Hand-over note after the visit to the regional water utility

The utility has dozens of reservoir and pipeline sites under construction. An inspector now walks each one daily. It wants a low four-wheeled ground robot that drives these rounds and scans as it goes. It buys by public tender, jointly with its neighbours: 150 a year. Their own workshops do the repairs, so bearings, seals and drive parts must come out with ordinary workshop tools and nothing cut open.

What they need:

- Fits a van bay 900 mm long, 650 mm wide and 700 mm high, scanner included. The van's hoist takes 75 kg. It needs holds for lifting and lashing at both ends, each good for 450 N upward.
- Carries 20 kg of instruments on top. Their feet take six M6 screws, in two rows 140 mm apart at 75 mm pitch. They draw 1.5 A at 24 V.
- Carries the utility's own lidar: 88 mm across, 95 mm high, 24 V, 16 W, with four M4 threads on a 60 mm circle and two 4 mm dowel holes 60 mm apart. A 200 N sideways shove at its top must neither tip the robot over nor break anything.
- Drives at 1.3 m/s or more. Fully loaded, it climbs 20 degrees and stands there with the power off.
- Turns round in a level passage 1.2 m wide, and passes over stones 80 mm high.
- Runs four hours at an average of 200 W. One person changes the battery without tools.
- Works in rain and dust, IP54, in air up to 35 °C.
- Sends position and pictures by mobile network and satellite receiver.
- Site staff start a round and read its state while standing beside it.
- An emergency stop on the machine works without software and survives a 200 N blow.

Price carries much of the tender's score. We should aim for a works cost below 9,000 dollars, without lidar and instruments. Processes and suppliers are open.

**Design reasoning**

**What the slope and the passage ask of the wheels**

I size the drive at the limits: 75 kg of robot and 20 kg of instruments. On 20 degrees that pulls back with 95 × 9.81 × sin 20° = 319 N. Soft ground adds about 5% of the weight, so climbing takes some 365 N.

The 1.2 m passage settles the steering. With a 380 mm wheelbase and 35 degrees of lock, steered wheels turn about a point 0.54 m from the centreline, and the outer tyre sweeps a circle of more than 1.6 m. Skid steering turns about the robot's middle and sweeps about 0.9 m. It also lets the 330 mm tyres of one side stand only 50 mm apart.

The price is scrub. At a friction of 0.7 the tyres resist with 0.7 × 932 N × 0.19 m = 124 N m. Over the 460 mm track that is 270 N a side, or 44 N m at the wheels.

**One motor a side, two chains**

Four geared motors, one at each wheel, would need no chains. But a wheel that lifts takes its share of the torque with it, and the robot needs four motors, brakes and drivers. One motor a side sends all its torque to whichever wheel grips, and helps the cost.

A 1.27 N m servo motor through 35:1 at 90% gives 40 N m steady; the driver allows 60 N m for short times. Two sides push with 80 / 0.165 = 485 N steadily, enough for the climb. Turning on the spot at the mass limit uses the short-time torque. At 3,000 rpm the wheels turn at 86 rpm, which is 1.48 m/s.

If one chain takes the whole 60 N m, it pulls 60 / 0.0366 = 1,640 N, an eleventh of an 08B-1 chain's 18 kN. On the outer row, 32.9 mm from the gearbox flange, that tilts the flange with 54 N m, against its rating of 120. Both rows are cut in one C45 sprocket; the hardening of its teeth isn't in the model yet.

The gearmotors are 208 mm long and can't lie end to end in a hull 286 mm wide inside. One lies ahead of the middle and one behind. Shims under the motor bracket tension both chains, and sliding it shares the slack between them.

**Axles that come out through the wall**

For the workshops, each axle leaves sideways with its outer bearing, housing and sprocket on it. So the housing's seat in the side wall is 80 mm, and the 77.8 mm sprocket passes through.

With the weight on two wheels, one carries 466 N, 72 mm outside its bearing, and 326 N sideways at the tyre's radius. That bends the axle with 88 N m: 57 MPa in 25 mm of 42CrMo4, and under 75 MPa at the hub's key seat with torque added. The standard bearing and sprocket bores set the diameter. The 6205 sees about 1.6 kN from the wheel and 0.9 kN from a loaded chain, against a static rating of 7.8 kN. It holds the axle endwise; the inner 6004 floats.

A double-lip seal runs on a replaceable hard sleeve, and a skirt on the hub keeps mud off it.

**A welded box with a battery tunnel**

The hoist's 75 kg decides the hull's material. I estimate 11 kg for an aluminium hull with lid and bridges. Steel at two thirds of the gauge would add 11 × 2.9 × 0.67 − 11 = 10 kg, and take the robot, without its ballast, from some 68 kg to 78. So the hull is 5052 sheet, laser cut, bent and welded: 3 mm floor and ends, 4.8 mm walls. The seats for the bearing housings are bored after welding, each side in one clamping.

The battery lies low between two inner walls. A pack under the lid would mean lifting off rack and shell at every change. Instead it rides on a drawer that comes out to the rear once a plug and four knurled screws are undone by hand. Its hatch passes 8 mm below the rear grab bar and only 2 mm below the rear plate, so it must be drawn out level. A spring leaf keeps the unscrewed drawer from sliding out, and a catch stops it 370 mm out. The 48 V, 20 Ah pack holds 960 Wh.

Under the drawer lies the ballast, a steel plate of 120 × 325 × 12 mm. Four sealing screws hold it through the floor, and it comes out through the hatch. Its 3.7 kg take the robot from 68 kg to 72, so that a shove at the lidar's top doesn't tip it lengthwise. The other pieces balance some 6 mm ahead of the middle; the plate's centre lies 59 mm behind it, which leaves about 3 mm.

**Stopping without software**

The stop button's two contacts go to a safety relay. It cuts both torque-off inputs of each driver, the main contactor and the current that holds the brakes open. No program lies in that path. The spring brakes give 2 × 35 N m / 0.165 m = 424 N at the tyres, more than the 319 N of the slope.

**A shell that radio passes through**

A metal cover would shut in the router and the satellite antenna, so the shell is ASA. Vacuum forming needs one raised tool, far cheaper at this size than an injection mould. The rear panel lies 32 degrees from level and faces someone standing behind it; it holds the 8 inch touch screen, four buttons and the stop.

Plastic shouldn't carry the instruments. The rack stands on posts above an aluminium deck plate, and steel sleeves through the shell pass the load to bridges on the lid. Their feet stand close to the hull's frame. The lidar sits on a pedestal at the front, on a milled aluminium base that draws off its heat.

The two rear corner covers are moulded in ASA. I estimate 73 dollars each with their share of the tool, against 183 sintered and painted. The small charge-socket cup is sintered, without a tool.

**Heat and cables**

About 95 W must leave a closed hull. Over 0.75 m² of skin at 10 W/m²K that is 13 K above the air. The computer is screwed flat to the drive deck, and a fan stirs the air. Cables from end to end run in a duct above the motors, 55 mm from the nearest chain, or are tied to the deck. They leave the hull through split grommets.

**Order of building**

Hull, battery rails, ballast, axles, gearmotors, chains, electronics, drawer, lid. Then bridges, covers and end panels, the shell with its screen, the rack with the lidar, and the wheels last. Each chain has a connecting link, so it is changed with the axles in place.

**Check against the brief**

- Size: met, 807 × 564 × 608 mm in a bay of 900 × 650 × 700.
- Mass: a sum over all pieces comes to 72 kg with the ballast, under 75; to be weighed. With the instruments it is 92, so the utility must be asked whether they can come off before hoisting.
- Lifting: the bar sees 22 MPa at 450 N; lugs and welds to be tested.
- Instruments: the six M6 threads and the 24 V supply are met, with 1.5 A drawn from a 4 A socket. The rack at 20 kg is to be tested on rough ground.
- Lidar: its interface is met. The shove tips with 200 × 0.608 = 122 N m, and sideways 72 kg resists with 162. Lengthwise, over half the wheelbase less 3 mm, it resists with 72 × 9.81 × 0.187 = 132, only 8% more. Until mass and balance are measured, that isn't shown to be enough. Without the ballast, 68 kg would resist with 123, which leaves no margin. Should the finished robot weigh under 67 kg, or balance more than 17 mm ahead of the middle, the target is missed and it needs more ballast in its rear half. A longer plate won't do: it can only grow forward, which adds less than 1 N m. The shove is to be tried both ways. Strength to be tested.
- Speed: met, 1.48 m/s against 1.3.
- Slope: met by calculation, climbing (485 N against 365) and holding (424 against 319).
- Passage: met, about 0.9 m of the 1.2.
- Stones: met, 97 mm under the floor's screw heads on unsquashed tyres, which leaves 17 mm for their squash under load.
- Running time: met with a new pack, 960 / 200 = 4.8 h; at 83% of its capacity the four hours are used up, and it must be replaced.
- Battery change: met with a spare complete drawer. Changing only the pack takes a hex key, so spare packs must be delivered on drawers.
- IP54: to be tested.
- 35 °C: the computer should reach about 60 °C of its permitted 70 in the shade. Sun on the black hull, and the shell and covers round it, have yet to be added to that sum; to be tested.
- Radio, starting a round at the panel, and reading the screen in sunlight: to be tested.
- Stop: independent of software by its wiring; the 200 N blow on the plastic panel is to be tested.
- Repairs: met. Axles and motors unscrew, bearings and seals press out, and each chain opens at its link.
- Cost: not costed; parts, tools and hours have to be priced against the 9,000 dollars before release. One motor a side, the formed shell and the moulded covers serve it.

Weak spots still open: fully loaded on 20 degrees, turning on the spot asks more than 60 N m of one side on grippy ground. Either the utility agrees to turn only on the flat, or the drive needs more torque. Instruments taller than about 95 mm stand in the lidar's rearward view, so we must ask how tall theirs are. Several cables pass the lid's edge at about 3 mm or less and need careful tying, and the edge needs a guard strip.

design.py (build123d, millimetres) builds the pieces and their assembly, and ends with product, the parts list, where each made piece names the folder of its shop programs. Its other words: bodies: what moves as one, the first standing still; joins: how the copies of a body hold; joints: a tree, each at 0 in the pose drawn; couples: gears, screws, belts and cables; rolls: how it runs on the floor; cables: drawn only; order: each copy with the way it comes from, and how far; show: about six seconds of the product at work; along: threaded on before the wire is fixed; carries: the load of its use; yearly: how many are made in a year; spec: the ratings, loads, sizes and flows of such a product; drives: what moves each axis; tools: tool points with their payload. Part 1 of 4:

FILE: design.py
"""Four-wheel skid-steer site inspection rover. +x is its right, +y its front; the screen faces the rear."""

import functools
import math

from build123d import *


def sin(angle):
    return math.sin(math.radians(angle))


def cos(angle):
    return math.cos(math.radians(angle))


def tan(angle):
    return math.tan(math.radians(angle))


UP, DOWN, RIGHT, LEFT, AHEAD, BACK = (0, 0, 1), (0, 0, -1), (1, 0, 0), (-1, 0, 0), (0, 1, 0), (0, -1, 0)
BASE, TOP = (Align.CENTER, Align.CENTER, Align.MIN), (Align.CENTER, Align.CENTER, Align.MAX)

# ---- Stock and standard holes
LEAF, FOIL, THIN, PLATE, WALL, THICK = 0.76, 1.52, 2.28, 3.04, 4.76, 7.94
BEND_R = {LEAF: 3.2, FOIL: 1.6, THIN: 2.5, PLATE: 4}
GASKET, GASKET_SET, SPACER_D, SPACER_HOLE = 3, 2, 8, 7.7  # soft closed-cell EPDM foam, squeezed by a third, down to its spacers
O_RING, O_GROOVE, O_GROOVE_AT, O_LEAD_IN = 2, (2.65, 1.55), 1.1, 0.8  # cord; width, and depth under the bore; squeezed 22%
CLEAR = {3: 3.4, 4: 4.5, 5: 5.5, 6: 6.6, 8: 9, 10: 11}
PITCH = {3: 0.5, 4: 0.7, 5: 0.8, 6: 1, 8: 1.25, 10: 1.5}
PRESS_NUT = {4: (5.4, 7.9, 2), 5: (6.4, 8.7, 2), 6: (8.7, 11, 4), 8: (10.5, 12.7, 5.5)}  # shank, body, height
BLIND_NUT = {4: (5.2, 7.1, 9.8), 5: (6, 7.1, 9.8), 6: (7.8, 7.8, 12.9)}  # the closed kind, for the hull's skin: barrel, length of thread, height
SHANK, BLIND_SHANK, HEAVY_SHANK = 0.9, 1.4, 2.2
LOCK_WASHER, THICK_WASHER, WIDE_WASHER = 2.5, 4, 1.2
STUD_HOLE, LID_STUD, STANDOFF_HOLE = 3, (5, 15), 4.2
LEAD_IN, EDGE_BREAK = 0.5, 0.3
DOWEL_DEPTH, DIAMOND_HEAD, DIAMOND_LAND = 6, 5.5, 1.2  # the land is what is left of a diamond pin's round, on each of two sides

# ---- Wheels: 13 x 4.00-6 tyres on bolted split rims
TYRE_D, TYRE_W, WHEELBASE, TRACK = 330, 104, 380, 460
AXLE_Y, AXLE_Z = WHEELBASE / 2, TYRE_D / 2
TREAD_BLOCKS, TREAD_DEPTH, TREAD_GAP, TREAD_ROWS = 38, 5, 5, (13, 31)
BEAD_R, BEAD_Z, RIM_R, RIM_T, RIM_WELL_R, RIM_OFFSET, RIM_BORE = 76.2, 38, 90, 2.5, 68, 10, 45.2
BEAD_GRIP = 1.6  # the bead is stretched onto its seat
WHEEL_PCD, WHEEL_BOLT_START, RIM_PCD = 80, 60, 110
VALVE_ANGLE, VALVE_Z, VALVE_D, VALVE_REACH, VALVE_L = 30, 20, 8, 14, 24  # the stem is bent outward, for a pump's head

# ---- Hull
HULL_X, HULL_Y, FLOOR_Z, HULL_TOP = 148, 300, 100, 312
SIDE_X, END_Y, SOLE_Z = HULL_X - WALL, HULL_Y - PLATE, FLOOR_Z + PLATE
BAY_X, DECK_Z = 85, 218
TUNNEL_X = BAY_X - WALL
FRAME_X, FRAME_Y, FRAME_LUG = 139, 281, 16
FRAME_TOP = HULL_TOP + THICK
LID_Z = FRAME_TOP + GASKET_SET
LID_TOP = LID_Z + PLATE
LID_HOLES = [(sx * x, sy * y) for x, y in ((FRAME_X, 55), (FRAME_X, 240), (60, 290)) for sx in (-1, 1) for sy in (-1, 1)]
COVER_HOLE_Y, COVER_HOLE_Z = 268, (125, 210, 295)
ENTRY_D, ENTRY_X, ENTRY_Z, ENTRY_WAY, WAY_D, VENT_D = 32, 50, 284, 6, 3.6, 12  # a way grips a cable of 4 to 4.5

# ---- Lugs and grab bars for lifting, lashing and towing: points are (reach from the hull's end, z)
LUGS = {"rear": [(0, 226), (64, 226), (64, 262), (28, 310), (0, 310)], "front": [(0, 226), (102, 234), (102, 262), (78, 296), (0, 310)]}
BAR_AT, EYE_AT, EYE_D = {"rear": (52, 238), "front": (90, 248)}, {"rear": (30, 270), "front": (68, 278)}, 18
LUG_X, LUG_SLOT = 76, (7, 228, 304)
BAR_D, BAR_TAP_DEPTH, BAR_DRILL_DEPTH = 20, 18, 22

# ---- Axle line: stations are distances from the middle of the robot
INNER_BEARING, OUTER_BEARING = (20, 42, 12), (25, 52, 15)  # 6004, 6205
INNER_BEARING_X, COLLAR_X, OUTER_BEARING_X, HUB_X, AXLE_END_X = 77, 128, 150, 182, 241
SEAT_X, SLEEVE_X = INNER_BEARING_X + INNER_BEARING[2], OUTER_BEARING_X + OUTER_BEARING[2]
AXLE_D, COLLAR_D, TIGHT, SLIP = 25, 31, 0.01, 0.02
SPROCKET_KEY, HUB_KEY, KEY_DEPTH = (8, 7, 32), (8, 7, 45), 4  # DIN 6885 A
AXLE_KEYS = {"Sprocket key": (SPROCKET_KEY, 111), "Hub key": (HUB_KEY, 212)}
AXLE_TAP_DEPTH, AXLE_DRILL_DEPTH = 24, 30
INNER_SPIGOT, INNER_FLANGE, INNER_PCD, INNER_BACK_X, INNER_HOLE = 48, 74, 60, 73, 36
FLOAT, END_PLAY, HOUSING_PRESS = 1, 0.1, 0.03
OUTER_SPIGOT, OUTER_FLANGE, OUTER_PCD, OUTER_HOLE, OUTER_LIP, OUTER_BACK_X = 80, 114, 100, 7, 45, 143.5  # the sprocket passes through the spigot's seat
OUTER_BOLT_START, INNER_SCREW_HOLE = 70, 5
CARRIER_X, CARRIER_T, CARRIER_NOSE_D, CARRIER_NOSE_X, CARRIER_BORE = 170, 5, 58, 180, 43
CARRIER_BACK_X = SLEEVE_X + END_PLAY
SEAL = (30, 47, 7)  # DIN 3760
SPIGOT_PLAY = 0.04
HUB_D, HUB_FLANGE_D, HUB_FLANGE_T, HUB_PILOT_D, HUB_NOSE_X, HUB_RECESS_D, HUB_SEAT_X = 66, 96, 12, 45, 256, 36, 242
HUB_SKIRT_X, HUB_SKIRT_D = 176, 61
HUB_FACE_X = TRACK / 2 + RIM_OFFSET - RIM_T
WASHER_D, WASHER_T = 35, 4

# ---- Drive of the right side; the left is the same turned half round
CHAIN_PITCH, ROLLER_D, CHAIN_INSIDE, CHAIN_PLATE, CHAIN_PIN, CHAIN_GRAMS = 12.7, 8.51, 7.75, (11.8, 1.6), (4.45, 17), 0.69  # ISO 606 08B-1; grams a mm
TEETH, TIP_D, TOOTH_W, TOOTH_SEAT_R, TOOTH_FLARE, TOOTH_RELIEF = 18, 77.8, 7.2, 4.3, 27.5, (1.2, 4)  # ISO 606
PITCH_R, TOOTH_PHASE = CHAIN_PITCH / 2 / sin(180 / TEETH), 8
SPROCKET_HUB_D, SPROCKET_L, SET_SCREW_AT = 56, 28, 18
LANE_X = {"short": COLLAR_X - SPROCKET_L + TOOTH_W / 2, "long": COLLAR_X - TOOTH_W / 2}
CHAIN_AXLE_Y = {"short": -AXLE_Y, "long": AXLE_Y}
BRACKET_X, BRACKET_T, BRACKET_H, BRACKET_FOOT, BRACKET_W, BRACKET_BORE_Z = 80, 8, 95, 60, 112, 52.5
BRACKET_BOLTS, BRACKET_ROWS, BRACKET_TRAVEL = (27, 49), (-43, 43), 8
BRACKET_SLOTS = [(x, y) for x in BRACKET_BOLTS for y in BRACKET_ROWS]
SHIM_L, SHIM_W = 55, 20
BRACKET_Z = DECK_Z + FOIL
MOTOR_Y, MOTOR_Z, RATIO = -122, BRACKET_Z + BRACKET_BORE_Z, 35  # 10 and 26 pitches from the axles
GEARBOX_X = BRACKET_X - BRACKET_T
FRAME_SIZE, GEARBOX_FLANGE, GEARBOX_D, GEARBOX_NOSE, GEARBOX_PCD, GEARBOX_L = 60, (86, 4), 64, 16, 79, 64
OUTPUT_D, OUTPUT_FACE, OUTPUT_PILOT, OUTPUT_PCD, OUTPUT_THREAD = 40, 19.5, (20, 4), 31.5, 10  # ISO 9409-1-31.5
OUTPUT_X = GEARBOX_X + OUTPUT_FACE
DRIVE_DOWEL = (5, 4)  # head, shank
SPROCKET_WEB, SPROCKET_RECESS_D, SPROCKET_HOLE, SPROCKET_SPIGOT_L = 8, 42, 14, 3
MOTOR_KEY, MOTOR_KEY_DEPTH = (5, 5, 18), 3
MOTOR_PILOT, MOTOR_PCD, MOTOR_SHAFT, MOTOR_FLANGE, STATOR_L, BRAKE_L, ENCODER_L = 50, 70, 14, 8, 80, 26, 18

# ---- Battery drawer
HATCH_OPENING, HATCH, HATCH_HOLES = (73, 117, 208), (108, 109, 220), [(x, z) for x in (-96, 96) for z in (130, 198)]
HATCH_Y = -HULL_Y - GASKET_SET
DRAWER_X, DRAWER_Z, DRAWER_FRONT, DRAWER_LIP_Z = 70, 121, 250, 153
DRAWER_TOP = DRAWER_Z + PLATE
HANDLE_W, HANDLE_H, HANDLE_D, HANDLE_Z = 100, 40, 10, 141
DRAWER_LIP_HOLES = [(-HANDLE_W / 2, HANDLE_Z), (HANDLE_W / 2, HANDLE_Z)]
RETAINER, HATCH_SCREW_L = (7.9, 12, 8), 22  # of a captive screw: shank, body, height
RAIL_X, RAIL_W, RAIL_H, RAIL_L, RAIL_Y, RAIL_GROOVE = 64, 12, 27, 570, 0, (3.5, 6.5)
RAIL_HOLES, RAIL_TAP_DEPTH, RAIL_MOUTH = (-240, 0, 240), 13, (16, 4)
BATTERY, BATTERY_Y, BATTERY_HOLES = (126, 380, 78), 55, [(x, y) for x in (-45, 45) for y in (-160, 160)]
FUSE_AT, SWITCH_AT, SWITCH_D, SOCKET_AT, SOCKET_D, SOCKET_L, KEY_FLAT = (-42, -190), (-35, 176), 22, (35, 176), 25, 22, 1

BALLAST, BALLAST_Y, BALLAST_HOLES = (120, 325, 12), -59, [(x, y) for x in (-45, 45) for y in (-140, 140)]  # it ends short of the drawer's detent
STRAP = (24, 160, 3)
DETENT_W, DETENT_FREE, DETENT_HOLES = 48, 1.5, [(-15, -232), (15, -232)]  # free, it is bent so many degrees further down
DETENT_LINE = [(-298, 117.7), (-293.6, 114.6), (-243, DRAWER_Z - LEAF), (-224, DRAWER_Z - LEAF)]
CATCH_ROOT_Y, CATCH_END_Y, CATCH_ANGLE, CATCH_KNEE, CATCH_PRONG, CATCH_TONGUE = 163, 193, 8, 54, 91, 70
CATCH_Z, CATCH_SLIT, CATCH_HOLES = (181, 205), (191, 193), [(173, 190), (185, 190)]

# ---- Electronics
DRIVER_Y, DRIVER_HOLES = -218, [(x, y) for x in (-56, 56) for y in (-26, 26)]
TRAY, TRAY_Y, TRAY_POST = (256, 84), 238, 35  # 10 mm clear of the short chain
TRAY_HOLES = [(x, y) for x in (-72, 72) for y in (-32, 32)]
TRAY_TOP = DECK_Z + TRAY_POST + THIN
COMPUTER, COMPUTER_X, COMPUTER_HOLES = (116, 92, 54), -13, [(x, y) for x in (-45, 45) for y in (-52, 52)]
FAN, FAN_HOLES = (60, 15), [(x, y) for x in (-25, 25) for y in (-25, 25)]
DECK_UNITS = {"Inertial unit": (-45, -76, 0), "Safety relay": (64, 10, 90), "Brake chopper": (0, -267, 0)}  # x, y, turn
DUCT, DUCT_POST, DUCT_POSTS, DUCT_LANE = (80, 270, 11), 90, [(0, -78), (0, 78)], 6
DUCT_Z = DECK_Z + DUCT_POST
TIE_SLOT, DUCT_TIES = (8, 3), [(x, y) for x in (-30, -6, 6, 30) for y in (-120, -40, 40, 120)]
DECK_TIES = [(x, y) for x in (-16, 16) for y in (-170, -66, 66, 170)]
EAR_T = 3
EARS = {"Converter": 42, "Distribution block": 25, "Contactor": 29, "Network switch": 36, "Router": 50, "Inertial unit": 21,
        "Fuse holder": 16, "Antenna": 31, "Lidar interface": 44, "Depth camera": 52, "Range finder": 29, "Safety relay": 62, "Brake chopper": 47}
POWER_TRAY_X = {"Converter": -80, "Distribution block": 12, "Contactor": 88}
NETWORK_SWITCH_X, ROUTER_Y = 82, -172
BOARD, BOARD_X, BOARD_STANDOFF = (150, 80, 1.6), -48, 10
BOARD_HOLES = [(x, y) for x in (-70, 70) for y in (-35, 35)]
BOARD_Z = TRAY_TOP - THIN + BOARD_STANDOFF
BOARD_PLUGS = {"right brake": (-46, -31), "supply": (-34, -31), "panel": (-16, -31), "payload": (2, -31), "right driver": (18, -31), "rear sensors": (35, -31),
               "contactor": (52, -31), "left driver": (-42, 31), "computer": (-25, 31), "relay": (-6, 31), "left brake": (13, 31), "lamps": (30, 31), "front sensors": (50, 31)}

# ---- Shell
SHELL_T, SHELL_R, CREASE_R, TRIM_R = 3.5, 12, 8, 10
SLOPE, TAIL_Y, TAIL_Z = 32, -396, 320
PANEL = Plane((0, TAIL_Y, TAIL_Z), x_dir=RIGHT, z_dir=(0, -sin(SLOPE), cos(SLOPE)))
TOP_Z, BROW_Z, NOSE_Z, SKIRT_Z = 417, 436, 440, 290
HUMP_X, HUMP_DRAFT = 149, 17
HUMP_SIDE = [(-470, BROW_Z), (-138, BROW_Z), (-116, TOP_Z), (280, TOP_Z), (312, NOSE_Z), (356, NOSE_Z), (384, 412), (400, SKIRT_Z)]
WING_R, WING_Z, WING_RAKE, VALLEY_DEPTH, VALLEY_FOOT, VALLEY_TOP = 750, 399, 1.3, 34, 42, 84
WING_SIDE = [(-480, WING_Z + 480 * tan(WING_RAKE)), (-VALLEY_TOP, WING_Z + VALLEY_TOP * tan(WING_RAKE)), (-VALLEY_FOOT, WING_Z - VALLEY_DEPTH),
             (VALLEY_FOOT, WING_Z - VALLEY_DEPTH), (VALLEY_TOP, WING_Z - VALLEY_TOP * tan(WING_RAKE)), (430, WING_Z - 430 * tan(WING_RAKE))]
SHELL_PLAN = [(157, TAIL_Y), (170, -383), (238, -379), (269, -318), (262, -VALLEY_TOP), (232, -VALLEY_FOOT), (232, VALLEY_FOOT),
              (262, VALLEY_TOP), (262, 338), (180, 280), (178, 404)]  # a narrow ledge round the nose takes the trim cut
SHELL_HOLE, SHELL_CABLE_HOLE, SIDE_SCREW_Z = 7, 22, 375
SHELL_SLEEVE_D, SHELL_SLEEVE_HOLE = 12, 14  # steel sleeves carry the deck plate and rack through the plastic, which is free to swell
SCREEN_AT, SCREEN, SCREEN_BODY, SCREEN_R, VESA = (-43, 134), (202, 140, 2), (184, 122, 22), 7, 75
SCREEN_CHIN = 10
CLAMP_W, CLAMP_INSIDE, CLAMP_END = 100, 63, 79
BUTTON_FIRST, BUTTON_STEP, BUTTON_ROW, BUTTON_D, BUTTON_L = -121, 50, 33, 19, 24
BUTTONS = {name: (BUTTON_FIRST + k * BUTTON_STEP, BUTTON_ROW) for k, name in enumerate(("Power button", "Reset button", "Mode button", "Brake button"))}
STOP_AT, STOP_D, STOP_L, STOP_DISC = (103, 105), 22, 32, (64, 1)
PANEL_PLAY, BUTTON_HOLE, STOP_HOLE, POTTING, PANEL_SOCKET_L = 0.3, 19.5, 22.5, 6, 20

# ---- What carries the shell
BRIDGE_Y, BRIDGE_W, BRIDGE_X, BRIDGE_FOOT_X, BRIDGE_HOLE_X = (-100, 90, 205), 50, 113, 142, 128
STAY_L, STAY_FOOT_X, STAY_KNEE_Z, STAY_TOP_Z, STAY_TAB_W, STAY_TABS = 500, (116, 146), 358, 398, 40, (-148, 0, 148)

# ---- Deck plate, rack and lidar
DECK_PLATE_X, DECK_PLATE_Y, DECK_CABLE, DECK_GROMMET_D = 122, (-109, 236), (0, -50), 18
POST_X, POST_L, POST_FLATS, POST_STUD = 95, 35, 10, 14
RACK_X, RACK_Y, RACK_LIP, RACK_CHEEK, RACK_CHEEK_Y = 108, (-116, 280), 16, 32, 135
RACK_Z = TOP_Z + PLATE + POST_L
RACK_TOP = RACK_Z + THIN
PAYLOAD_HOLES = [(x, y) for x in (-70, 70) for y in (-75, 0, 75)]  # M6, for the payload's feet
SERVICE_AT, SERVICE_D, INTERFACE_Y = (252, RACK_TOP - 19), 12, 60
LIDAR_Y, LIDAR_D, LIDAR_PARTS, LIDAR_PCD, LIDAR_DOWEL_X = 222, 88, (40, 35, 20), 60, 30
PEDESTAL_FOOT, PEDESTAL_TOP, PEDESTAL_H, PEDESTAL_PAD, PEDESTAL_SHIFT = (190, 156), (140, 104), 27, 8, -24
PEDESTAL_LAND = 1.2  # an upright rim, so that the slopes don't run out in a feather edge
LIDAR_PLUG, LIDAR_PLUG_Z, CAP_FINS = (13, 36), 24, 36
CABLE_CLIP, CABLE_CLIP_AT = (16, 12, 9), (35, -104)
SLEEVE_D = 8  # steel sleeves carry the lidar through the plastic
LIDAR_BASE, LIDAR_BASE_R, LIDAR_BASE_HOLES = (120, 120, 21), 8, [(x, y) for x in (-46, 46) for y in (-40, 40)]
BASE_COUNTERBORE, LIDAR_COUNTERBORE, DOWEL, DOWEL_HOLE = (10, 6), (8, 13), (4, 10), 3.98
LIDAR_PIN, PIN_DRILL, PIN_REAMED, PIN_DRILLED = (4, 3), 2.8, 8, 9  # the diamond pin's head and shank, and its blind hole
LIDAR_BASE_Z = RACK_TOP + PEDESTAL_H + PEDESTAL_PAD
LIDAR_Z = LIDAR_BASE_Z + LIDAR_BASE[2]
PLASTIC_WALL, DRAFT = 3, 1

# ---- Rear plate and corner covers
REAR_Y = TAIL_Y + PLATE
REAR_OUTLINE = [(57, 222), (64, 245), (98, 245), (112, 238), (150, 240), (150, 314)]
REAR_SCREW, REAR_SONAR, SONAR_D, SONAR_L = (116, 299), (119, 271), 20, 24
CUP, CUP_Z, CUP_DEPTH, CUP_STUD_X, CHARGE_D = (40, 44), 289, 14, 30, 20
FINDER_Z, FINDER_LENS_X, FINDER_LENS_D = 248, 14, 14
COVER_X, COVER_INNER_X, COVER_FRONT, COVER_LOW, COVER_TOP, COVER_KNEE = HULL_X + PLASTIC_WALL, 98, -252, 105, 360, 238
COVER_TOE_Y, COVER_LEG_X = -368, (119, 112)
SHUT_OFF, COVER_HEEL = 5, 110  # the lean of the free edges that run along the mould's pull, and where the flank's lower one starts
TAIL_PAD, TAIL_PAD_AT = (12, 50), 45  # foam between each cover and the shell

# ---- Front panel
FRONT_Y, FRONT_Z, FRONT_FLAP_Y, FRONT_EAR, FRONT_SHELF = 348, (112, 330), 254, (305, 362), 37
FRONT_SONARS, FRONT_LAMPS = [(x, 215) for x in (-105, 0, 105)], [(x, 285) for x in (-105, 105)]
CAMERA_Z, CAMERA_WINDOW, ANTENNA_Y = 285, (80, 20), 326


# ======== Sketch helpers

def ring(pcd, count, start=0):
    """Centres of holes on a bolt circle."""
    return [(pcd / 2 * cos(start + 360 * k / count), pcd / 2 * sin(start + 360 * k / count)) for k in range(count)]


def both_sides(half):
    """An outline from its right half."""
    return [*half, *[(-x, y) for x, y in half[::-1]]]


def chamfered(points):
    """A turned outline of (r, z); a third number breaks that corner."""
    out = []
    for k, (r, z, *size) in enumerate(points):
        for other in (points[k - 1], points[(k + 1) % len(points)]) if size else ():
            share = size[0] / math.dist((r, z), other[:2])
            out.append((r + (other[0] - r) * share, z + (other[1] - z) * share))
        out += [] if size else [(r, z)]
    return out


def half_section(points):
    with BuildSketch(Plane.XZ) as section:
        Polygon(*chamfered(points), align=None)
    return section.sketch


def folded(plane, line, t, radius=None):
    """Section of a bent sheet: one face follows the line, and the metal lies to its left."""
    radius, line = radius or BEND_R[t], [Vector(p) for p in line]
    lefts = [Vector(a.Y - b.Y, b.X - a.X).normalized() for a, b in zip(line, line[1:])]
    pairs = list(zip(lefts[:1] + lefts, lefts + lefts[-1:]))
    other = [p + (a + b) * t / (1 + a.dot(b)) for p, (a, b) in zip(line, pairs)]
    with BuildSketch(plane) as section:
        Polygon(*line, *other[::-1], align=None)
        for p, q, (a, b) in list(zip(line, other, pairs))[1:-1]:
            outer, inner = (p, q) if a.cross(b).Z > 0 else (q, p)
            fillet(section.vertices().sort_by_distance(outer)[0], radius + t)
            fillet(section.vertices().sort_by_distance(inner)[0], radius)
    return section.sketch


def circles(d, centres, plane=Plane.XY):
    with BuildSketch(plane) as sketch:
        with Locations(*centres):
            Circle(d / 2)
    return sketch.sketch


def holes(d, centres, plane=Plane.XY, depth=30):
    """Plain holes, cut to both sides of the plane."""
    extrude(circles(d, centres, plane), depth, both=True, mode=Mode.SUBTRACT)


def keyed(d, play=0, at=(0, 0)):
    """A threaded barrel with a flat against turning; with play, its hole in the panel."""
    with BuildSketch() as section:
        with Locations(at):
            Circle((d + play) / 2)
            with Locations((0, (d + play) / 2 - KEY_FLAT)):
                Rectangle(d, d, align=(Align.CENTER, Align.MIN), mode=Mode.SUBTRACT)
    return section.sketch


def across(y):
    """The upright plane at y, with the robot's x and z as its axes."""
    return Plane.XZ.offset(-y)


def facing(at, way):
    return Plane(at, z_dir=way).location


# ======== Hull

def make_belly():
    with BuildPart() as belly:
        extrude(folded(Plane.YZ, [(-HULL_Y, HULL_TOP), (-HULL_Y, FLOOR_Z), (HULL_Y, FLOOR_Z), (HULL_Y, HULL_TOP)], PLATE), SIDE_X, both=True)
        half, low, high = HATCH_OPENING
        with BuildSketch(across(-HULL_Y)):
            with Locations((0, (low + high) / 2)):
                RectangleRounded(2 * half, high - low, 2)
        extrude(amount=2 * PLATE, both=True, mode=Mode.SUBTRACT)
        holes(PRESS_NUT[5][0], HATCH_HOLES, across(-HULL_Y))
        holes(ENTRY_D, [(-ENTRY_X, ENTRY_Z), (ENTRY_X, ENTRY_Z)], across(-HULL_Y))
        holes(ENTRY_D, [(ENTRY_X, ENTRY_Z)], across(HULL_Y))
        holes(VENT_D + PANEL_PLAY, [(-ENTRY_X, ENTRY_Z)], across(HULL_Y))
        holes(CLEAR[5], RAIL_SCREWS + BALLAST_SCREWS, Plane.XY.offset(FLOOR_Z))
    return belly.part


RAIL_SCREWS = [(side * (RAIL_X + RAIL_W / 2), RAIL_Y + y) for side in (-1, 1) for y in RAIL_HOLES]
BALLAST_SCREWS = [(x, BALLAST_Y + y) for x, y in BALLAST_HOLES]
AXLE_CENTRES = [(-AXLE_Y, AXLE_Z), (AXLE_Y, AXLE_Z)]
OUTER_HOLES, INNER_HOLES = ring(OUTER_PCD, 4, OUTER_BOLT_START), ring(INNER_PCD, 3)
OUTER_NUTS = [(y - b, z + a) for y, z in AXLE_CENTRES for a, b in OUTER_HOLES]
INNER_TAPS = [(y - b, z + a) for y, z in AXLE_CENTRES for a, b in INNER_HOLES]
COVER_NUTS = [(y, z) for y in (-COVER_HOLE_Y, COVER_HOLE_Y) for z in COVER_HOLE_Z]


def make_side_wall():
    with BuildPart() as wall:
        with BuildSketch() as outline:
            Polygon(*both_sides([(HULL_Y, FLOOR_Z), (HULL_Y, HULL_TOP)]), align=None)
            fillet(outline.vertices().group_by(Axis.Y)[0], BEND_R[PLATE] + PLATE)
        extrude(amount=WALL)
        holes(OUTER_SPIGOT, AXLE_CENTRES)
        chamfer(wall.faces().sort_by(Axis.Z)[-1].inner_wires().edges(), O_LEAD_IN)
        holes(PRESS_NUT[6][0], OUTER_NUTS)
        holes(PRESS_NUT[5][0], COVER_NUTS)
    return wall.part


def make_inner_wall():
    with BuildPart() as wall:
        with BuildSketch() as outline:
            Polygon(*both_sides([(END_Y, SOLE_Z), (END_Y, DECK_Z)]), align=None)
            chamfer(outline.vertices().group_by(Axis.Y)[0], BEND_R[PLATE] + 1)
        extrude(amount=WALL)
        holes(INNER_SPIGOT, AXLE_CENTRES)
        holes(4, INNER_TAPS)
    return wall.part


def make_lug(end):
    """A plate welded to the hull's end, from the drive deck up to the top frame; its eye takes a shackle or a lashing hook."""
    with BuildPart() as lug:
        with BuildSketch() as outline:
            Polygon(*LUGS[end], align=None)
            fillet([v for v in outline.vertices() if v.X > 0.1], 10)
        extrude(amount=WALL)
        holes(CLEAR[8], [BAR_AT[end]])
        holes(EYE_D, [EYE_AT[end]])
    return lug.part


BAR_L = 2 * LUG_X
BAR_SECTION = [(0, 0), (BAR_D / 2, 0, LEAD_IN), (BAR_D / 2, BAR_L, LEAD_IN), (0, BAR_L)]


def make_grab_bar():
    with BuildPart() as bar:
        revolve(half_section(BAR_SECTION), Axis.Z)
        for top, way in ((0, 1), (BAR_L, -1)):
            revolve(half_section(tapped(8, BAR_TAP_DEPTH, BAR_DRILL_DEPTH, top, way)), Axis.Z, mode=Mode.SUBTRACT)
    return bar.part


def ears(unit, x=0, y=0, turn=0):
    """Where the two screws of a bought unit stand."""
    return [(x + end * EARS[unit] * cos(turn), y + end * EARS[unit] * sin(turn)) for end in (-1, 1)]


BRACKET_NUTS = [(side * (BRACKET_X - x), side * (MOTOR_Y + y)) for side in (1, -1) for x, y in BRACKET_SLOTS]
DRIVER_SCREWS = [(x, side * DRIVER_Y + y) for side in (1, -1) for x, y in DRIVER_HOLES]
TRAY_POSTS = [(x, end * TRAY_Y + y) for end in (-1, 1) for x, y in TRAY_HOLES]
UNIT_SCREWS = [*DRIVER_SCREWS, *[(COMPUTER_X + x, y) for x, y in COMPUTER_HOLES], *[at for unit, stand in DECK_UNITS.items() for at in ears(unit, *stand)]]
DECK_TAPS = [*UNIT_SCREWS, *TRAY_POSTS, *DUCT_POSTS]


def make_drive_deck():
    with BuildPart() as deck:
        Box(2 * TUNNEL_X, 2 * END_Y, WALL, align=BASE)
        holes(PRESS_NUT[8][0], BRACKET_NUTS)
        holes(4, DECK_TAPS)
        holes(CLEAR[5], DECK_TIES)
    return deck.part


def frame_outline():
    with BuildSketch() as opening:
        RectangleRounded(2 * FRAME_X, 2 * FRAME_Y, 8)
        with Locations(*[(x, y) for x, y in LID_HOLES if abs(x) == FRAME_X]):
            Circle(FRAME_LUG / 2, mode=Mode.SUBTRACT)
        fillet([v for v in opening.vertices() if abs(v.Y) < FRAME_Y - 10], 4)
    with BuildSketch() as outline:
        RectangleRounded(2 * HULL_X, 2 * HULL_Y, 2)
        add(opening.sketch, mode=Mode.SUBTRACT)
    return outline.sketch


def make_top_frame():
    with BuildPart() as frame:
        extrude(frame_outline(), THICK)
        holes(5, LID_HOLES)
    return frame.part


def make_lid_gasket():
    with BuildPart() as gasket:
        extrude(frame_outline(), GASKET)
        holes(SPACER_HOLE, LID_HOLES)
    return gasket.part


BRIDGE_STUDS = [(x, y) for y in BRIDGE_Y for x in (-BRIDGE_HOLE_X, BRIDGE_HOLE_X)]
STAY_STUDS = [(x, y) for y in STAY_TABS for x in (-BRIDGE_HOLE_X, BRIDGE_HOLE_X)]


def make_lid():
    with BuildPart() as lid:
        with BuildSketch():
            RectangleRounded(2 * HULL_X, 2 * HULL_Y, 2)
        extrude(amount=PLATE)
        holes(CLEAR[5], LID_HOLES)
        holes(LID_STUD[0], BRIDGE_STUDS + STAY_STUDS)
        holes(PRESS_NUT[4][0], ears("Router", 0, ROUTER_Y))
    return lid.part


def hatch_outline(hole):
    half, low, high = HATCH
    with BuildSketch() as outline:
        with Locations((0, (low + high) / 2)):
            RectangleRounded(2 * half, high - low, 8)
        with Locations(*HATCH_HOLES):
            Circle(hole / 2, mode=Mode.SUBTRACT)
    return outline.sketch


def make_hatch():
    with BuildPart() as hatch:
        extrude(hatch_outline(RETAINER[0]), WALL)
        holes(CLEAR[5], DRAWER_LIP_HOLES)
        for d, at in ((SWITCH_D, SWITCH_AT), (SOCKET_D, SOCKET_AT)):
            extrude(keyed(d, PANEL_PLAY, at), WALL, mode=Mode.SUBTRACT)
    return hatch.part


def make_hatch_gasket():
    half, low, high = HATCH_OPENING
    with BuildPart() as gasket:
        extrude(hatch_outline(SPACER_HOLE), GASKET)
        with BuildSketch():
            with Locations((0, (low + high) / 2)):
                RectangleRounded(2 * half, high - low, 2)
        extrude(amount=GASKET, mode=Mode.SUBTRACT)
    return gasket.part


DRAWER_NUTS = ears("Fuse holder", *FUSE_AT)
BATTERY_SCREWS = [(x, BATTERY_Y + y) for x, y in BATTERY_HOLES]


def make_battery_tray():
    with BuildPart() as tray:
        extrude(folded(Plane.YZ, [(HATCH_Y, DRAWER_LIP_Z), (HATCH_Y, DRAWER_Z), (DRAWER_FRONT, DRAWER_Z)], PLATE), DRAWER_X, both=True)
        chamfer(tray.edges().filter_by(Axis.Z).group_by(Axis.Y)[-1], 4)
        holes(CLEAR[5], DRAWER_LIP_HOLES, across(HATCH_Y), 5)
        holes(CLEAR[5], BATTERY_SCREWS, Plane.XY.offset(DRAWER_Z))
        holes(PRESS_NUT[4][0], DRAWER_NUTS + DETENT_HOLES, Plane.XY.offset(DRAWER_Z))
    return tray.part


def make_drawer_detent():
    """A leaf under the tray, whose ramp presses on the edge of the hatch's sill. Its hump takes 35 N to pull over, so the unscrewed drawer stays in on a 20 degree slope (26 N)."""
    with BuildPart() as detent:
        extrude(folded(Plane.YZ, DETENT_LINE, LEAF), DETENT_W / 2, both=True)
        holes(CLEAR[4], DETENT_HOLES, Plane.XY.offset(DRAWER_Z))
    return detent.part


def make_drawer_catch():
    """A leaf on the battery's side. Its prong meets the hull's end wall with the drawer 370 mm out; a thumb on its tongue lets the drawer go on."""
    (low, high), (slit_low, slit_high) = CATCH_Z, CATCH_SLIT
    root = [(BATTERY[0] / 2, CATCH_END_Y), (BATTERY[0] / 2, CATCH_ROOT_Y)]
    slanting = lambda run: (BATTERY[0] / 2 + run * sin(CATCH_ANGLE), CATCH_ROOT_Y - run * cos(CATCH_ANGLE))
    knee = slanting(CATCH_KNEE)
    with BuildPart() as catch:
        extrude(folded(Plane.XY.offset(low), [*root, slanting(CATCH_KNEE - 4)], LEAF), high - low, dir=UP)
        extrude(folded(Plane.XY.offset(low), [*root, knee, (knee[0], knee[1] - CATCH_TONGUE)], LEAF), slit_low - low, dir=UP)
        extrude(folded(Plane.XY.offset(slit_high), [*root, slanting(CATCH_PRONG)], LEAF), high - slit_high, dir=UP)
        holes(CLEAR[4], CATCH_HOLES, Plane.YZ.offset(BATTERY[0] / 2))
    return catch.part


def make_ballast():
    """It lies on the floor under the drawer, and keeps a shove at the lidar's top from tipping the rover lengthwise."""
    with BuildPart() as ballast:
        Box(*BALLAST, align=BASE)
        chamfer(ballast.edges().filter_by(Axis.Z), 4)
        holes(5, BALLAST_HOLES)
    return ballast.part


def make_battery_rail():
    """Along x; the groove for the tray opens to +y, and flares at both ends."""
    (width, depth), (run, flare), low, end = RAIL_GROOVE, RAIL_MOUTH, DRAWER_Z - SOLE_Z, RAIL_L / 2
    with BuildPart() as rail:
        Box(RAIL_L, RAIL_W, RAIL_H, align=BASE)
        with BuildSketch(across(RAIL_W / 2)):
            Polygon(*both_sides([(end - run, low), (end, low - flare), (end, low + width + flare), (end - run, low + width)]), align=None)
        extrude(amount=depth, both=True, mode=Mode.SUBTRACT)
        for x in RAIL_HOLES:
            revolve(half_section(tapped(5, RAIL_TAP_DEPTH, RAIL_TAP_DEPTH + 2)).moved(Pos(x, 0, 0)), Axis((x, 0, 0), UP), mode=Mode.SUBTRACT)
    return rail.part


def tapped(d, thread, drilled, top=0, way=1):
    """Half section of a blind tapped hole that runs from z = top, with its drill's point."""
    core = round(d - PITCH[d] + 0.01, 1) / 2
    return [(r, top + way * z) for r, z in ((0, 0), (d / 2, 0), (d / 2, thread), (core, thread), (core, drilled), (0, drilled + core / tan(59)))]


def tray_outline():
    with BuildSketch() as outline:
        RectangleRounded(*TRAY, 6)
        with Locations(*TRAY_HOLES):
            Circle(CLEAR[4] / 2, mode=Mode.SUBTRACT)
    return outline.sketch


POWER_TRAY_NUTS = [at for unit, x in POWER_TRAY_X.items() for at in ears(unit, x)]
BOARD_POSTS = [(BOARD_X + x, y) for x, y in BOARD_HOLES]


def make_power_tray():
    with BuildPart() as tray:
        extrude(tray_outline(), THIN)
        holes(PRESS_NUT[4][0], POWER_TRAY_NUTS)
    return tray.part


def make_control_tray():
    with BuildPart() as tray:
        extrude(tray_outline(), THIN)
        holes(PRESS_NUT[4][0], ears("Network switch", NETWORK_SWITCH_X))
        holes(STANDOFF_HOLE, BOARD_POSTS)
    return tray.part


def make_cable_duct():
    """It carries the looms over both motors, 55 mm from the nearest chain; ties go through its slots."""
    width, length, height = DUCT
    with BuildPart() as duct:
        extrude(folded(Plane.XZ, [(-width / 2, height), (-width / 2, 0), (width / 2, 0), (width / 2, height)], FOIL), length / 2, both=True)
        holes(CLEAR[4], DUCT_POSTS)
        with BuildSketch():
            with Locations(*DUCT_TIES):
                SlotOverall(*TIE_SLOT, rotation=90)
        extrude(amount=FOIL, mode=Mode.SUBTRACT)
    return duct.part


def make_safety_board():
    with BuildPart() as board:
        Box(*BOARD, align=BASE)
        holes(3.2, BOARD_HOLES)
    return board.part


# ======== Axles and drive

def from_station(x, points):
    """A turned outline given at stations of the axle line, with its own origin at station x."""
    return [(r, z - x, *size) for r, z, *size in points]


# The outer bearing is tight on the axle (k5) and locates it. The inner end is a push fit (g6) and floats, so the axle goes in and out with its housing and sprocket on it
SLIDE_R, SEAT_R, END_R = (AXLE_D - SLIP) / 2, (AXLE_D + TIGHT) / 2, (INNER_BEARING[0] - TIGHT) / 2
AXLE_SECTION = from_station(INNER_BEARING_X, [
    (0, INNER_BEARING_X), (END_R, INNER_BEARING_X, 1), (END_R, SEAT_X + FLOAT), (SLIDE_R, SEAT_X + FLOAT, LEAD_IN), (SLIDE_R, COLLAR_X),
    (COLLAR_D / 2, COLLAR_X, LEAD_IN), (COLLAR_D / 2, OUTER_BEARING_X, LEAD_IN), (SEAT_R, OUTER_BEARING_X), (SEAT_R, SLEEVE_X), (SLIDE_R, SLEEVE_X + 1),
    (SLIDE_R, AXLE_END_X, 1), (0, AXLE_END_X)])
AXLE_L = AXLE_END_X - INNER_BEARING_X


def key_seat(key, shaft_d, depth, z):
    """Outline of a parallel key on the floor of its seat, on the +x side of a shaft along z."""
    with BuildSketch(Plane.YZ.offset(shaft_d / 2 - depth)) as seat:
        with Locations((0, z)):
            SlotOverall(key[2], key[0], rotation=90)
    return seat.sketch


def hub_keyway(key, shaft_d, depth, length):
    """Cuts the keyway of a bore along z, on its +x side."""
    Box(shaft_d / 2 - depth + key[1] + 0.3, key[0], 2 * length, align=(Align.MIN, Align.CENTER, Align.CENTER), mode=Mode.SUBTRACT)


def make_axle():
    with BuildPart() as axle:
        revolve(half_section(AXLE_SECTION), Axis.Z)
        revolve(half_section(tapped(10, AXLE_TAP_DEPTH, AXLE_DRILL_DEPTH, AXLE_L, -1)), Axis.Z, mode=Mode.SUBTRACT)
        for key, x in AXLE_KEYS.values():
            extrude(key_seat(key, AXLE_D, KEY_DEPTH, x - INNER_BEARING_X), key[1], mode=Mode.SUBTRACT)
    return axle.part


INNER_SEAT_R = (INNER_BEARING[1] - HOUSING_PRESS) / 2  # 42 N7
INNER_HOUSING_SECTION = from_station(INNER_BACK_X, [
    (INNER_HOLE / 2, INNER_BACK_X), ((INNER_SPIGOT - SPIGOT_PLAY) / 2, INNER_BACK_X, LEAD_IN), ((INNER_SPIGOT - SPIGOT_PLAY) / 2, BAY_X), (INNER_FLANGE / 2, BAY_X),
    (INNER_FLANGE / 2, SEAT_X, LEAD_IN), (INNER_SEAT_R, SEAT_X, LEAD_IN), (INNER_SEAT_R, INNER_BEARING_X), (INNER_HOLE / 2, INNER_BEARING_X)])


def make_inner_housing():
    with BuildPart() as housing:
        revolve(half_section(INNER_HOUSING_SECTION), Axis.Z)
        holes(INNER_SCREW_HOLE, INNER_HOLES)
    return housing.part


OUTER_HOUSING_SECTION = from_station(OUTER_BACK_X, [
    (OUTER_LIP / 2, OUTER_BACK_X), ((OUTER_SPIGOT - SPIGOT_PLAY) / 2, OUTER_BACK_X, LEAD_IN), ((OUTER_SPIGOT - SPIGOT_PLAY) / 2, HULL_X), (OUTER_FLANGE / 2, HULL_X),
    (OUTER_FLANGE / 2, CARRIER_X, LEAD_IN), (OUTER_BEARING[1] / 2, CARRIER_X, O_LEAD_IN), (OUTER_BEARING[1] / 2, OUTER_BEARING_X), (OUTER_LIP / 2, OUTER_BEARING_X)])


def ring_groove(bore):
    """Half section of the O-ring's groove in a spigot that starts at z = 0 and enters this bore."""
    floor, far = bore / 2 - O_GROOVE[1], O_GROOVE_AT + O_GROOVE[0]
    return half_section([(floor, O_GROOVE_AT), (bore / 2, O_GROOVE_AT), (bore / 2, far), (floor, far)])


def make_outer_housing():
    with BuildPart() as housing:
        revolve(half_section(OUTER_HOUSING_SECTION), Axis.Z)
        revolve(ring_groove(OUTER_SPIGOT), Axis.Z, mode=Mode.SUBTRACT)
        holes(OUTER_HOLE, OUTER_HOLES)
    return housing.part


SEAL_X = CARRIER_NOSE_X - SEAL[2]
CARRIER_SECTION = from_station(CARRIER_BACK_X, [
    (CARRIER_BORE / 2, CARRIER_BACK_X), ((OUTER_BEARING[1] - SPIGOT_PLAY) / 2, CARRIER_BACK_X, LEAD_IN), ((OUTER_BEARING[1] - SPIGOT_PLAY) / 2, CARRIER_X),
    (OUTER_FLANGE / 2, CARRIER_X), (OUTER_FLANGE / 2, CARRIER_X + CARRIER_T, LEAD_IN), (CARRIER_NOSE_D / 2, CARRIER_X + CARRIER_T), (CARRIER_NOSE_D / 2, CARRIER_NOSE_X, LEAD_IN),
    (SEAL[1] / 2, CARRIER_NOSE_X, 0.8), (SEAL[1] / 2, SEAL_X), (CARRIER_BORE / 2, SEAL_X)])


def make_seal_carrier():
    with BuildPart() as carrier:
        revolve(half_section(CARRIER_SECTION), Axis.Z)
        revolve(ring_groove(OUTER_BEARING[1]), Axis.Z, mode=Mode.SUBTRACT)
        holes(OUTER_HOLE, OUTER_HOLES)
    return carrier.part


HUB_SECTION = from_station(HUB_SKIRT_X, [
    (HUB_SKIRT_D / 2, HUB_SKIRT_X, LEAD_IN), (HUB_D / 2, HUB_SKIRT_X, LEAD_IN), (HUB_D / 2, HUB_FACE_X - HUB_FLANGE_T), (HUB_FLANGE_D / 2, HUB_FACE_X - HUB_FLANGE_T),
    (HUB_FLANGE_D / 2, HUB_FACE_X, LEAD_IN), (HUB_PILOT_D / 2, HUB_FACE_X), (HUB_PILOT_D / 2, HUB_NOSE_X, 1), (HUB_RECESS_D / 2, HUB_NOSE_X, LEAD_IN),
    (HUB_RECESS_D / 2, HUB_SEAT_X), (AXLE_D / 2, HUB_SEAT_X), (AXLE_D / 2, HUB_X, LEAD_IN), (HUB_SKIRT_D / 2, HUB_X)])
WHEEL_HOLES, RIM_HOLES = ring(WHEEL_PCD, 3, WHEEL_BOLT_START), ring(RIM_PCD, 3)


def make_hub():
    """Its skirt is the mud shield over the shaft seal."""
    with BuildPart() as hub:
        revolve(half_section(HUB_SECTION), Axis.Z)
        hub_keyway(HUB_KEY, AXLE_D, KEY_DEPTH, HUB_NOSE_X - HUB_SKIRT_X)
        holes(8, WHEEL_HOLES, Plane.XY.offset(HUB_FACE_X - HUB_SKIRT_X))
    return hub.part


WASHER_SECTION = [(CLEAR[10] / 2, 0), (WASHER_D / 2, 0), (WASHER_D / 2, WASHER_T, LEAD_IN), (CLEAR[10] / 2, WASHER_T)]


def make_hub_washer():
    with BuildPart() as washer:
        revolve(half_section(WASHER_SECTION), Axis.Z)
    return washer.part


GEARBOX_HOLES = ring(GEARBOX_PCD, 8, 22.5)
OUTPUT_DOWEL, *OUTPUT_HOLES = ring(OUTPUT_PCD, 8)


def make_motor_bracket():
    """A length of angle. Sliding it in its slots shares the slack between the two chains, and shims under it take the slack up."""
    with BuildPart() as bracket:
        with BuildSketch(Plane.XZ):
            Polygon((0, 0), (BRACKET_FOOT, 0), (BRACKET_FOOT, BRACKET_T), (BRACKET_T, BRACKET_T), (BRACKET_T, BRACKET_H), (0, BRACKET_H), align=None)
        extrude(amount=BRACKET_W / 2, both=True)
        face = Plane.YZ.shift_origin((0, 0, BRACKET_BORE_Z))
        holes(GEARBOX_D, [(0, 0)], face)
        holes(4, GEARBOX_HOLES, face)
        with BuildSketch():
            with Locations(*BRACKET_SLOTS):
                SlotCenterToCenter(BRACKET_TRAVEL, CLEAR[8], rotation=90)
        extrude(amount=BRACKET_T, mode=Mode.SUBTRACT)
    return bracket.part


def make_bracket_shim():
    """One strip to each row of bolts. Its slot is open, so that it slides in beside the closed chains, under the slackened bracket."""
    with BuildPart() as shim:
        with BuildSketch():
            with Locations((SHIM_L / 2, 0)):
                RectangleRounded(SHIM_L, SHIM_W, 3)
            with Locations((BRACKET_BOLTS[0] + SHIM_L / 2, 0)):
                SlotCenterToCenter(SHIM_L, CLEAR[8], mode=Mode.SUBTRACT)
        extrude(amount=FOIL)
    return shim.part


def tooth_row(middle):
    """Turned outline of a row of teeth, rising in z, with its sides relieved toward the tips."""
    (relief, depth), low, high = TOOTH_RELIEF, middle - TOOTH_W / 2, middle + TOOTH_W / 2
    return [(TIP_D / 2 - depth, low), (TIP_D / 2, low + relief), (TIP_D / 2, high - relief), (TIP_D / 2 - depth, high)]


def tooth_gap(reach):
    """The gap on the +x side: the roller's seat and two straight flanks."""
    x, y = PITCH_R - TOOTH_SEAT_R * sin(TOOTH_FLARE), TOOTH_SEAT_R * cos(TOOTH_FLARE)
    far_x, far_y = x + reach * cos(TOOTH_FLARE), y + reach * sin(TOOTH_FLARE)
    with BuildSketch() as gap:
        with BuildLine():
            ThreePointArc((x, y), (PITCH_R - TOOTH_SEAT_R, 0), (x, -y))
            Polyline((x, -y), (far_x, -far_y), (far_x, far_y), (x, y))
        make_face()
    return gap.sketch


def cut_teeth(length):
    gap = extrude(tooth_gap(5.5), length, dir=UP, mode=Mode.PRIVATE)
    with PolarLocations(0, TEETH):
        add(gap, mode=Mode.SUBTRACT)


INNER_ROW, OUTER_ROW = (tooth_row(x - OUTPUT_X) for x in LANE_X.values())
DRIVE_SPROCKET_L, BARREL_R, SPIGOT_R = COLLAR_X - OUTPUT_X, SPROCKET_HUB_D / 2, (OUTPUT_PILOT[0] - SLIP) / 2
DRIVE_SPROCKET_SECTION = [
    (SPROCKET_HOLE / 2, -SPROCKET_SPIGOT_L), (SPIGOT_R, -SPROCKET_SPIGOT_L, LEAD_IN), (SPIGOT_R, 0), (BARREL_R, 0, LEAD_IN), (BARREL_R, INNER_ROW[0][1]), *INNER_ROW,
    (BARREL_R, INNER_ROW[-1][1]), (BARREL_R, OUTER_ROW[0][1]), *OUTER_ROW, (SPROCKET_RECESS_D / 2, DRIVE_SPROCKET_L, LEAD_IN),
    (SPROCKET_RECESS_D / 2, SPROCKET_WEB), (SPROCKET_HOLE / 2, SPROCKET_WEB)]


def make_drive_sprocket():
    """Two rows of teeth in one piece, centred, pinned and screwed on the gearbox's output flange, whose face is z = 0."""
    with BuildPart() as sprocket:
        revolve(half_section(DRIVE_SPROCKET_SECTION), Axis.Z)
        cut_teeth(DRIVE_SPROCKET_L)
        holes(CLEAR[5], OUTPUT_HOLES)
        holes(DRIVE_DOWEL[1] - SLIP, [OUTPUT_DOWEL])
    return sprocket.part


# ======== Shell and covers

def side_sketch(points, low, radius, inset):
    """A side outline with rounded creases, closed at the height low."""
    with BuildSketch(Plane.YZ) as side:
        Polygon((points[0][0], low), *points, *([(points[-1][0], low)] if points[-1][1] > low else []), align=None)
        fillet([v for v in side.vertices() if v.Y > low + 1 and points[0][0] < v.X < points[-1][0]], radius)
        if inset:
            offset(amount=-inset, kind=Kind.INTERSECTION)
    return side.sketch


def flank_x(z, inset=0):
    return HUMP_X + (BROW_Z - z) * tan(HUMP_DRAFT) - inset / cos(HUMP_DRAFT)


@functools.cache
def shell_body(inset):
    """The solid under the shell's outer face, or under a face that lies inset inside it: a hump on cambered wings, cut by the rear slope."""
    low, high, rear = SKIRT_Z - 40, NOSE_Z + 20, HUMP_SIDE[0][0] + 10
    with BuildPart() as hump:
        extrude(side_sketch(HUMP_SIDE, SKIRT_Z, 20, inset), 2 * HUMP_X, both=True)
        with BuildSketch(Plane.XZ):
            Polygon(*both_sides([(flank_x(low, inset), low), (flank_x(high, inset), high)]), align=None)
        extrude(amount=-2 * rear, both=True, mode=Mode.INTERSECT)
        flanks = [face for face in hump.faces() if abs(face.normal_at().X) > 0.9]
        fillet([e for face in flanks for e in face.edges() if e.center().Z > SKIRT_Z + 10 and e.center().Y > rear], SHELL_R - inset)
    with BuildPart() as body:
        camber, span = Axis((0, 0, WING_Z - WING_R), AHEAD), 24
        revolve(side_sketch(WING_SIDE, 0, 16, inset).rotate(camber, -span), camber, 2 * span)
        add(hump.part)
        fillet([e for e in body.edges(Select.NEW) if e.center().Y > rear], SHELL_R + inset)
        split(bisect_by=PANEL.offset(-inset), keep=Keep.BOTTOM)
        fillet([e for e in body.faces().filter_by(PANEL)[0].edges() if e.center().Z > TAIL_Z + 20], CREASE_R - inset)
    return body.part


def shell_plan():
    with BuildSketch(Plane.XY.offset(SKIRT_Z)) as plan:
        Polygon(*both_sides(SHELL_PLAN), align=None)
        fillet(plan.vertices(), TRIM_R)
    return plan.sketch


def screen_window():
    """Seen from above: it is routed upright, so it is longer by the slant of the wall."""
    slant = SHELL_T * sin(SLOPE)
    with BuildSketch() as window:
        with Locations((SCREEN_AT[0], TAIL_Y + SCREEN_AT[1] * cos(SLOPE) + slant / 2)):
            RectangleRounded(SCREEN_BODY[0] + 2, (SCREEN_BODY[1] + 2) * cos(SLOPE) + slant, SCREEN_R - 1)
    return window.sketch


DECK_HOLES = [(x, y) for y in BRIDGE_Y for x in (-POST_X, POST_X)]
FLANKS = [Plane((side * flank_x(SIDE_SCREW_Z), 0, SIDE_SCREW_Z), z_dir=(side * cos(HUMP_DRAFT), 0, sin(HUMP_DRAFT))) for side in (1, -1)]


def make_shell():
    with BuildPart() as shell:
        add(shell_body(0))
        add(shell_body(SHELL_T), mode=Mode.SUBTRACT)
        extrude(shell_plan(), NOSE_Z, mode=Mode.INTERSECT)
        extrude(screen_window(), NOSE_Z, mode=Mode.SUBTRACT)
        holes(BUTTON_HOLE, BUTTONS.values(), PANEL, 2 * SHELL_T)
        holes(STOP_HOLE, [STOP_AT], PANEL, 2 * SHELL_T)  # IEC 60947-5-1 panel hole
        holes(SHELL_SLEEVE_HOLE, DECK_HOLES, Plane.XY.offset(TOP_Z), 2 * SHELL_T)
        holes(SHELL_CABLE_HOLE, [DECK_CABLE], Plane.XY.offset(TOP_Z), 2 * SHELL_T)
        for flank in FLANKS:
            holes(SHELL_HOLE, [(0, 0)], flank, 2 * SHELL_T)
    return shell.part


VESA_HOLES = [(x, y) for x in (-VESA / 2, VESA / 2) for y in (-VESA / 2, VESA / 2)]

def make_screen_clamp():
    """A hat on the screen's back whose brims press on the inside of the shell."""
    brim = SCREEN_BODY[2] - SHELL_T
    with BuildPart() as clamp:
        line = [(CLAMP_END, brim), (CLAMP_INSIDE, brim), (CLAMP_INSIDE, 0), (-CLAMP_INSIDE, 0), (-CLAMP_INSIDE, brim), (-CLAMP_END, brim)]
        extrude(folded(Plane.YZ, line, FOIL), CLAMP_W / 2, both=True)
        holes(CLEAR[4], VESA_HOLES)
    return clamp.part


BRIDGE_H = TOP_Z - SHELL_T - LID_TOP


def make_bridge():
    with BuildPart() as bridge:
        line = both_sides([(BRIDGE_FOOT_X, PLATE), (BRIDGE_X, PLATE), (BRIDGE_X, BRIDGE_H)])
        extrude(folded(Plane.XZ, line, PLATE), BRIDGE_W / 2, both=True)
        holes(CLEAR[5], [(-BRIDGE_HOLE_X, 0), (BRIDGE_HOLE_X, 0)], depth=2 * PLATE)
        holes(PRESS_NUT[5][0], [(-POST_X, 0), (POST_X, 0)], Plane.XY.offset(BRIDGE_H))
    return bridge.part


def make_shell_stay():
    """The wheel arches' inner wall, which keeps the tyres' mud off the lid. It stands on three tabs, and water drains under it between them."""
    heel, knee = Vector(STAY_FOOT_X[1], LID_TOP), Vector(flank_x(STAY_KNEE_Z, SHELL_T), STAY_KNEE_Z)
    line = [(STAY_FOOT_X[0], LID_TOP), heel, knee, (flank_x(STAY_TOP_Z, SHELL_T), STAY_TOP_Z)]
    with BuildPart() as stay:
        extrude(folded(Plane.XZ, [heel + (knee - heel).normalized() * 2.5, *line[2:]], FOIL), STAY_L / 2, both=True)
        for y in STAY_TABS:
            extrude(folded(across(y), line, FOIL), STAY_TAB_W / 2, both=True)
        holes(CLEAR[5], [(BRIDGE_HOLE_X, y) for y in STAY_TABS], Plane.XY.offset(LID_TOP), 2 * FOIL)
        holes(PRESS_NUT[5][0], [(0, 0)], FLANKS[0], 10)
    return stay.part


def make_deck_plate():
    with BuildPart() as plate:
        with BuildSketch():
            with Locations((0, sum(DECK_PLATE_Y) / 2)):
                RectangleRounded(2 * DECK_PLATE_X, DECK_PLATE_Y[1] - DECK_PLATE_Y[0], 8)
        extrude(amount=PLATE)
        holes(CLEAR[5], DECK_HOLES)
        holes(DECK_GROMMET_D, [DECK_CABLE])
    return plate.part


POSTS = DECK_HOLES[:4]
PEDESTAL_SCREWS = [(x, LIDAR_Y + y) for x, y in LIDAR_BASE_HOLES]


def make_rack():
    """Its top face is z = 0."""
    rear, front = RACK_Y
    corner = BEND_R[THIN] + THIN + 0.5
    with BuildPart() as rack:
        extrude(folded(Plane.XZ, [(RACK_X, -RACK_CHEEK), (RACK_X, 0), (-RACK_X, 0), (-RACK_X, -RACK_CHEEK)], THIN), front, both=True)
        with BuildSketch(Plane.YZ) as side:
            Polygon((rear + corner, 1), (rear + corner, -RACK_LIP), (RACK_CHEEK_Y, -RACK_LIP), (RACK_CHEEK_Y + 20, -RACK_CHEEK),
                    (front - corner, -RACK_CHEEK), (front - corner, 1), align=None)
            fillet(side.vertices().filter_by_position(Axis.Y, -RACK_CHEEK, -RACK_LIP), 4)
        extrude(amount=RACK_X + 1, both=True, mode=Mode.INTERSECT)
        extrude(folded(Plane.YZ, [(front, -RACK_LIP), (front, 0), (rear, 0), (rear, -RACK_LIP)], THIN), RACK_X - corner, both=True)
        holes(CLEAR[5], POSTS)
        holes(PRESS_NUT[5][0], PEDESTAL_SCREWS)
        holes(STUD_HOLE, ears("Lidar interface", 0, INTERFACE_Y))
        holes(PRESS_NUT[6][0], PAYLOAD_HOLES)
        holes(SERVICE_D + PANEL_PLAY, [(SERVICE_AT[0], SERVICE_AT[1] - RACK_TOP)], Plane.YZ, 2 * RACK_X)
    return rack.part


def pedestal_body(inset):
    """A frustum; with an inset, the room inside it."""
    (foot_x, foot_y), (top_x, top_y) = PEDESTAL_FOOT, PEDESTAL_TOP
    with BuildPart() as body:
        for z in (0, PEDESTAL_LAND, PEDESTAL_H - inset):
            share = max(z - PEDESTAL_LAND, 0) / (PEDESTAL_H - PEDESTAL_LAND)
            with BuildSketch(Plane.XY.offset(z)):
                with Locations((0, PEDESTAL_SHIFT * (1 - share) + inset / 2)):
                    RectangleRounded(foot_x + (top_x - foot_x) * share - 2.7 * inset, foot_y + (top_y - foot_y) * share - 3 * inset, 20 - 8 * share - inset)
        loft(ruled=True)
        fillet(body.faces().sort_by(Axis.Z)[-1].edges(), 4.5 - inset)
    return body.part


def make_pedestal():
    with BuildPart() as pedestal:
        add(pedestal_body(0))
        add(pedestal_body(PLASTIC_WALL), mode=Mode.SUBTRACT)
        posts = [(x, y, PEDESTAL_H - 1) for x, y in LIDAR_BASE_HOLES]
        with Locations(*posts):
            Cone(6.7, 6.5, PEDESTAL_PAD + 1, align=BASE)
        fillet(pedestal.edges(Select.NEW), 0.8)
        with Locations(*posts):
            Cone(6.2, 6.7, PEDESTAL_H - 1, align=TOP)
        fillet(pedestal.edges(Select.NEW), 1)
        with Locations(*LIDAR_BASE_HOLES):
            Cone(SLEEVE_D / 2 + 0.5, SLEEVE_D / 2 + 0.1, PEDESTAL_H + PEDESTAL_PAD, align=BASE, mode=Mode.SUBTRACT)
    return pedestal.part


LIDAR_HOLES, LIDAR_DOWELS = ring(LIDAR_PCD, 4, 45), [(-LIDAR_DOWEL_X, 0), (LIDAR_DOWEL_X, 0)]


def make_lidar_base():
    """The lidar's heat sink."""
    with BuildPart() as base:
        with BuildSketch():
            RectangleRounded(*LIDAR_BASE[:2], LIDAR_BASE_R)
        extrude(amount=LIDAR_BASE[2])
        with Locations(*[(x, y, LIDAR_BASE[2]) for x, y in LIDAR_BASE_HOLES]):
            CounterBoreHole(CLEAR[5] / 2, BASE_COUNTERBORE[0] / 2, BASE_COUNTERBORE[1])
        with Locations(*[facing((x, y, 0), DOWN) for x, y in LIDAR_HOLES]):
            CounterBoreHole(CLEAR[4] / 2, LIDAR_COUNTERBORE[0] / 2, LIDAR_COUNTERBORE[1])
        holes(DOWEL_HOLE, LIDAR_DOWELS[:1])
        seat, core, top, x = (LIDAR_PIN[1] - SLIP) / 2, PIN_DRILL / 2, LIDAR_BASE[2], LIDAR_DOWEL_X
        blind = [(0, 0), (seat, 0), (seat, PIN_REAMED), (core, PIN_REAMED), (core, PIN_DRILLED), (0, PIN_DRILLED + core / tan(59))]
        revolve(half_section([(x + r, top - depth) for r, depth in blind]), Axis((x, 0, 0), UP), mode=Mode.SUBTRACT)
    return base.part


REAR_SCREWS, REAR_SONARS = both_sides([REAR_SCREW]), both_sides([REAR_SONAR])
CUP_STUDS, FINDER_STUDS = both_sides([(CUP_STUD_X, CUP_Z)]), ears("Range finder", 0, FINDER_Z)
CUP_R = CUP[0] / 2 - 1
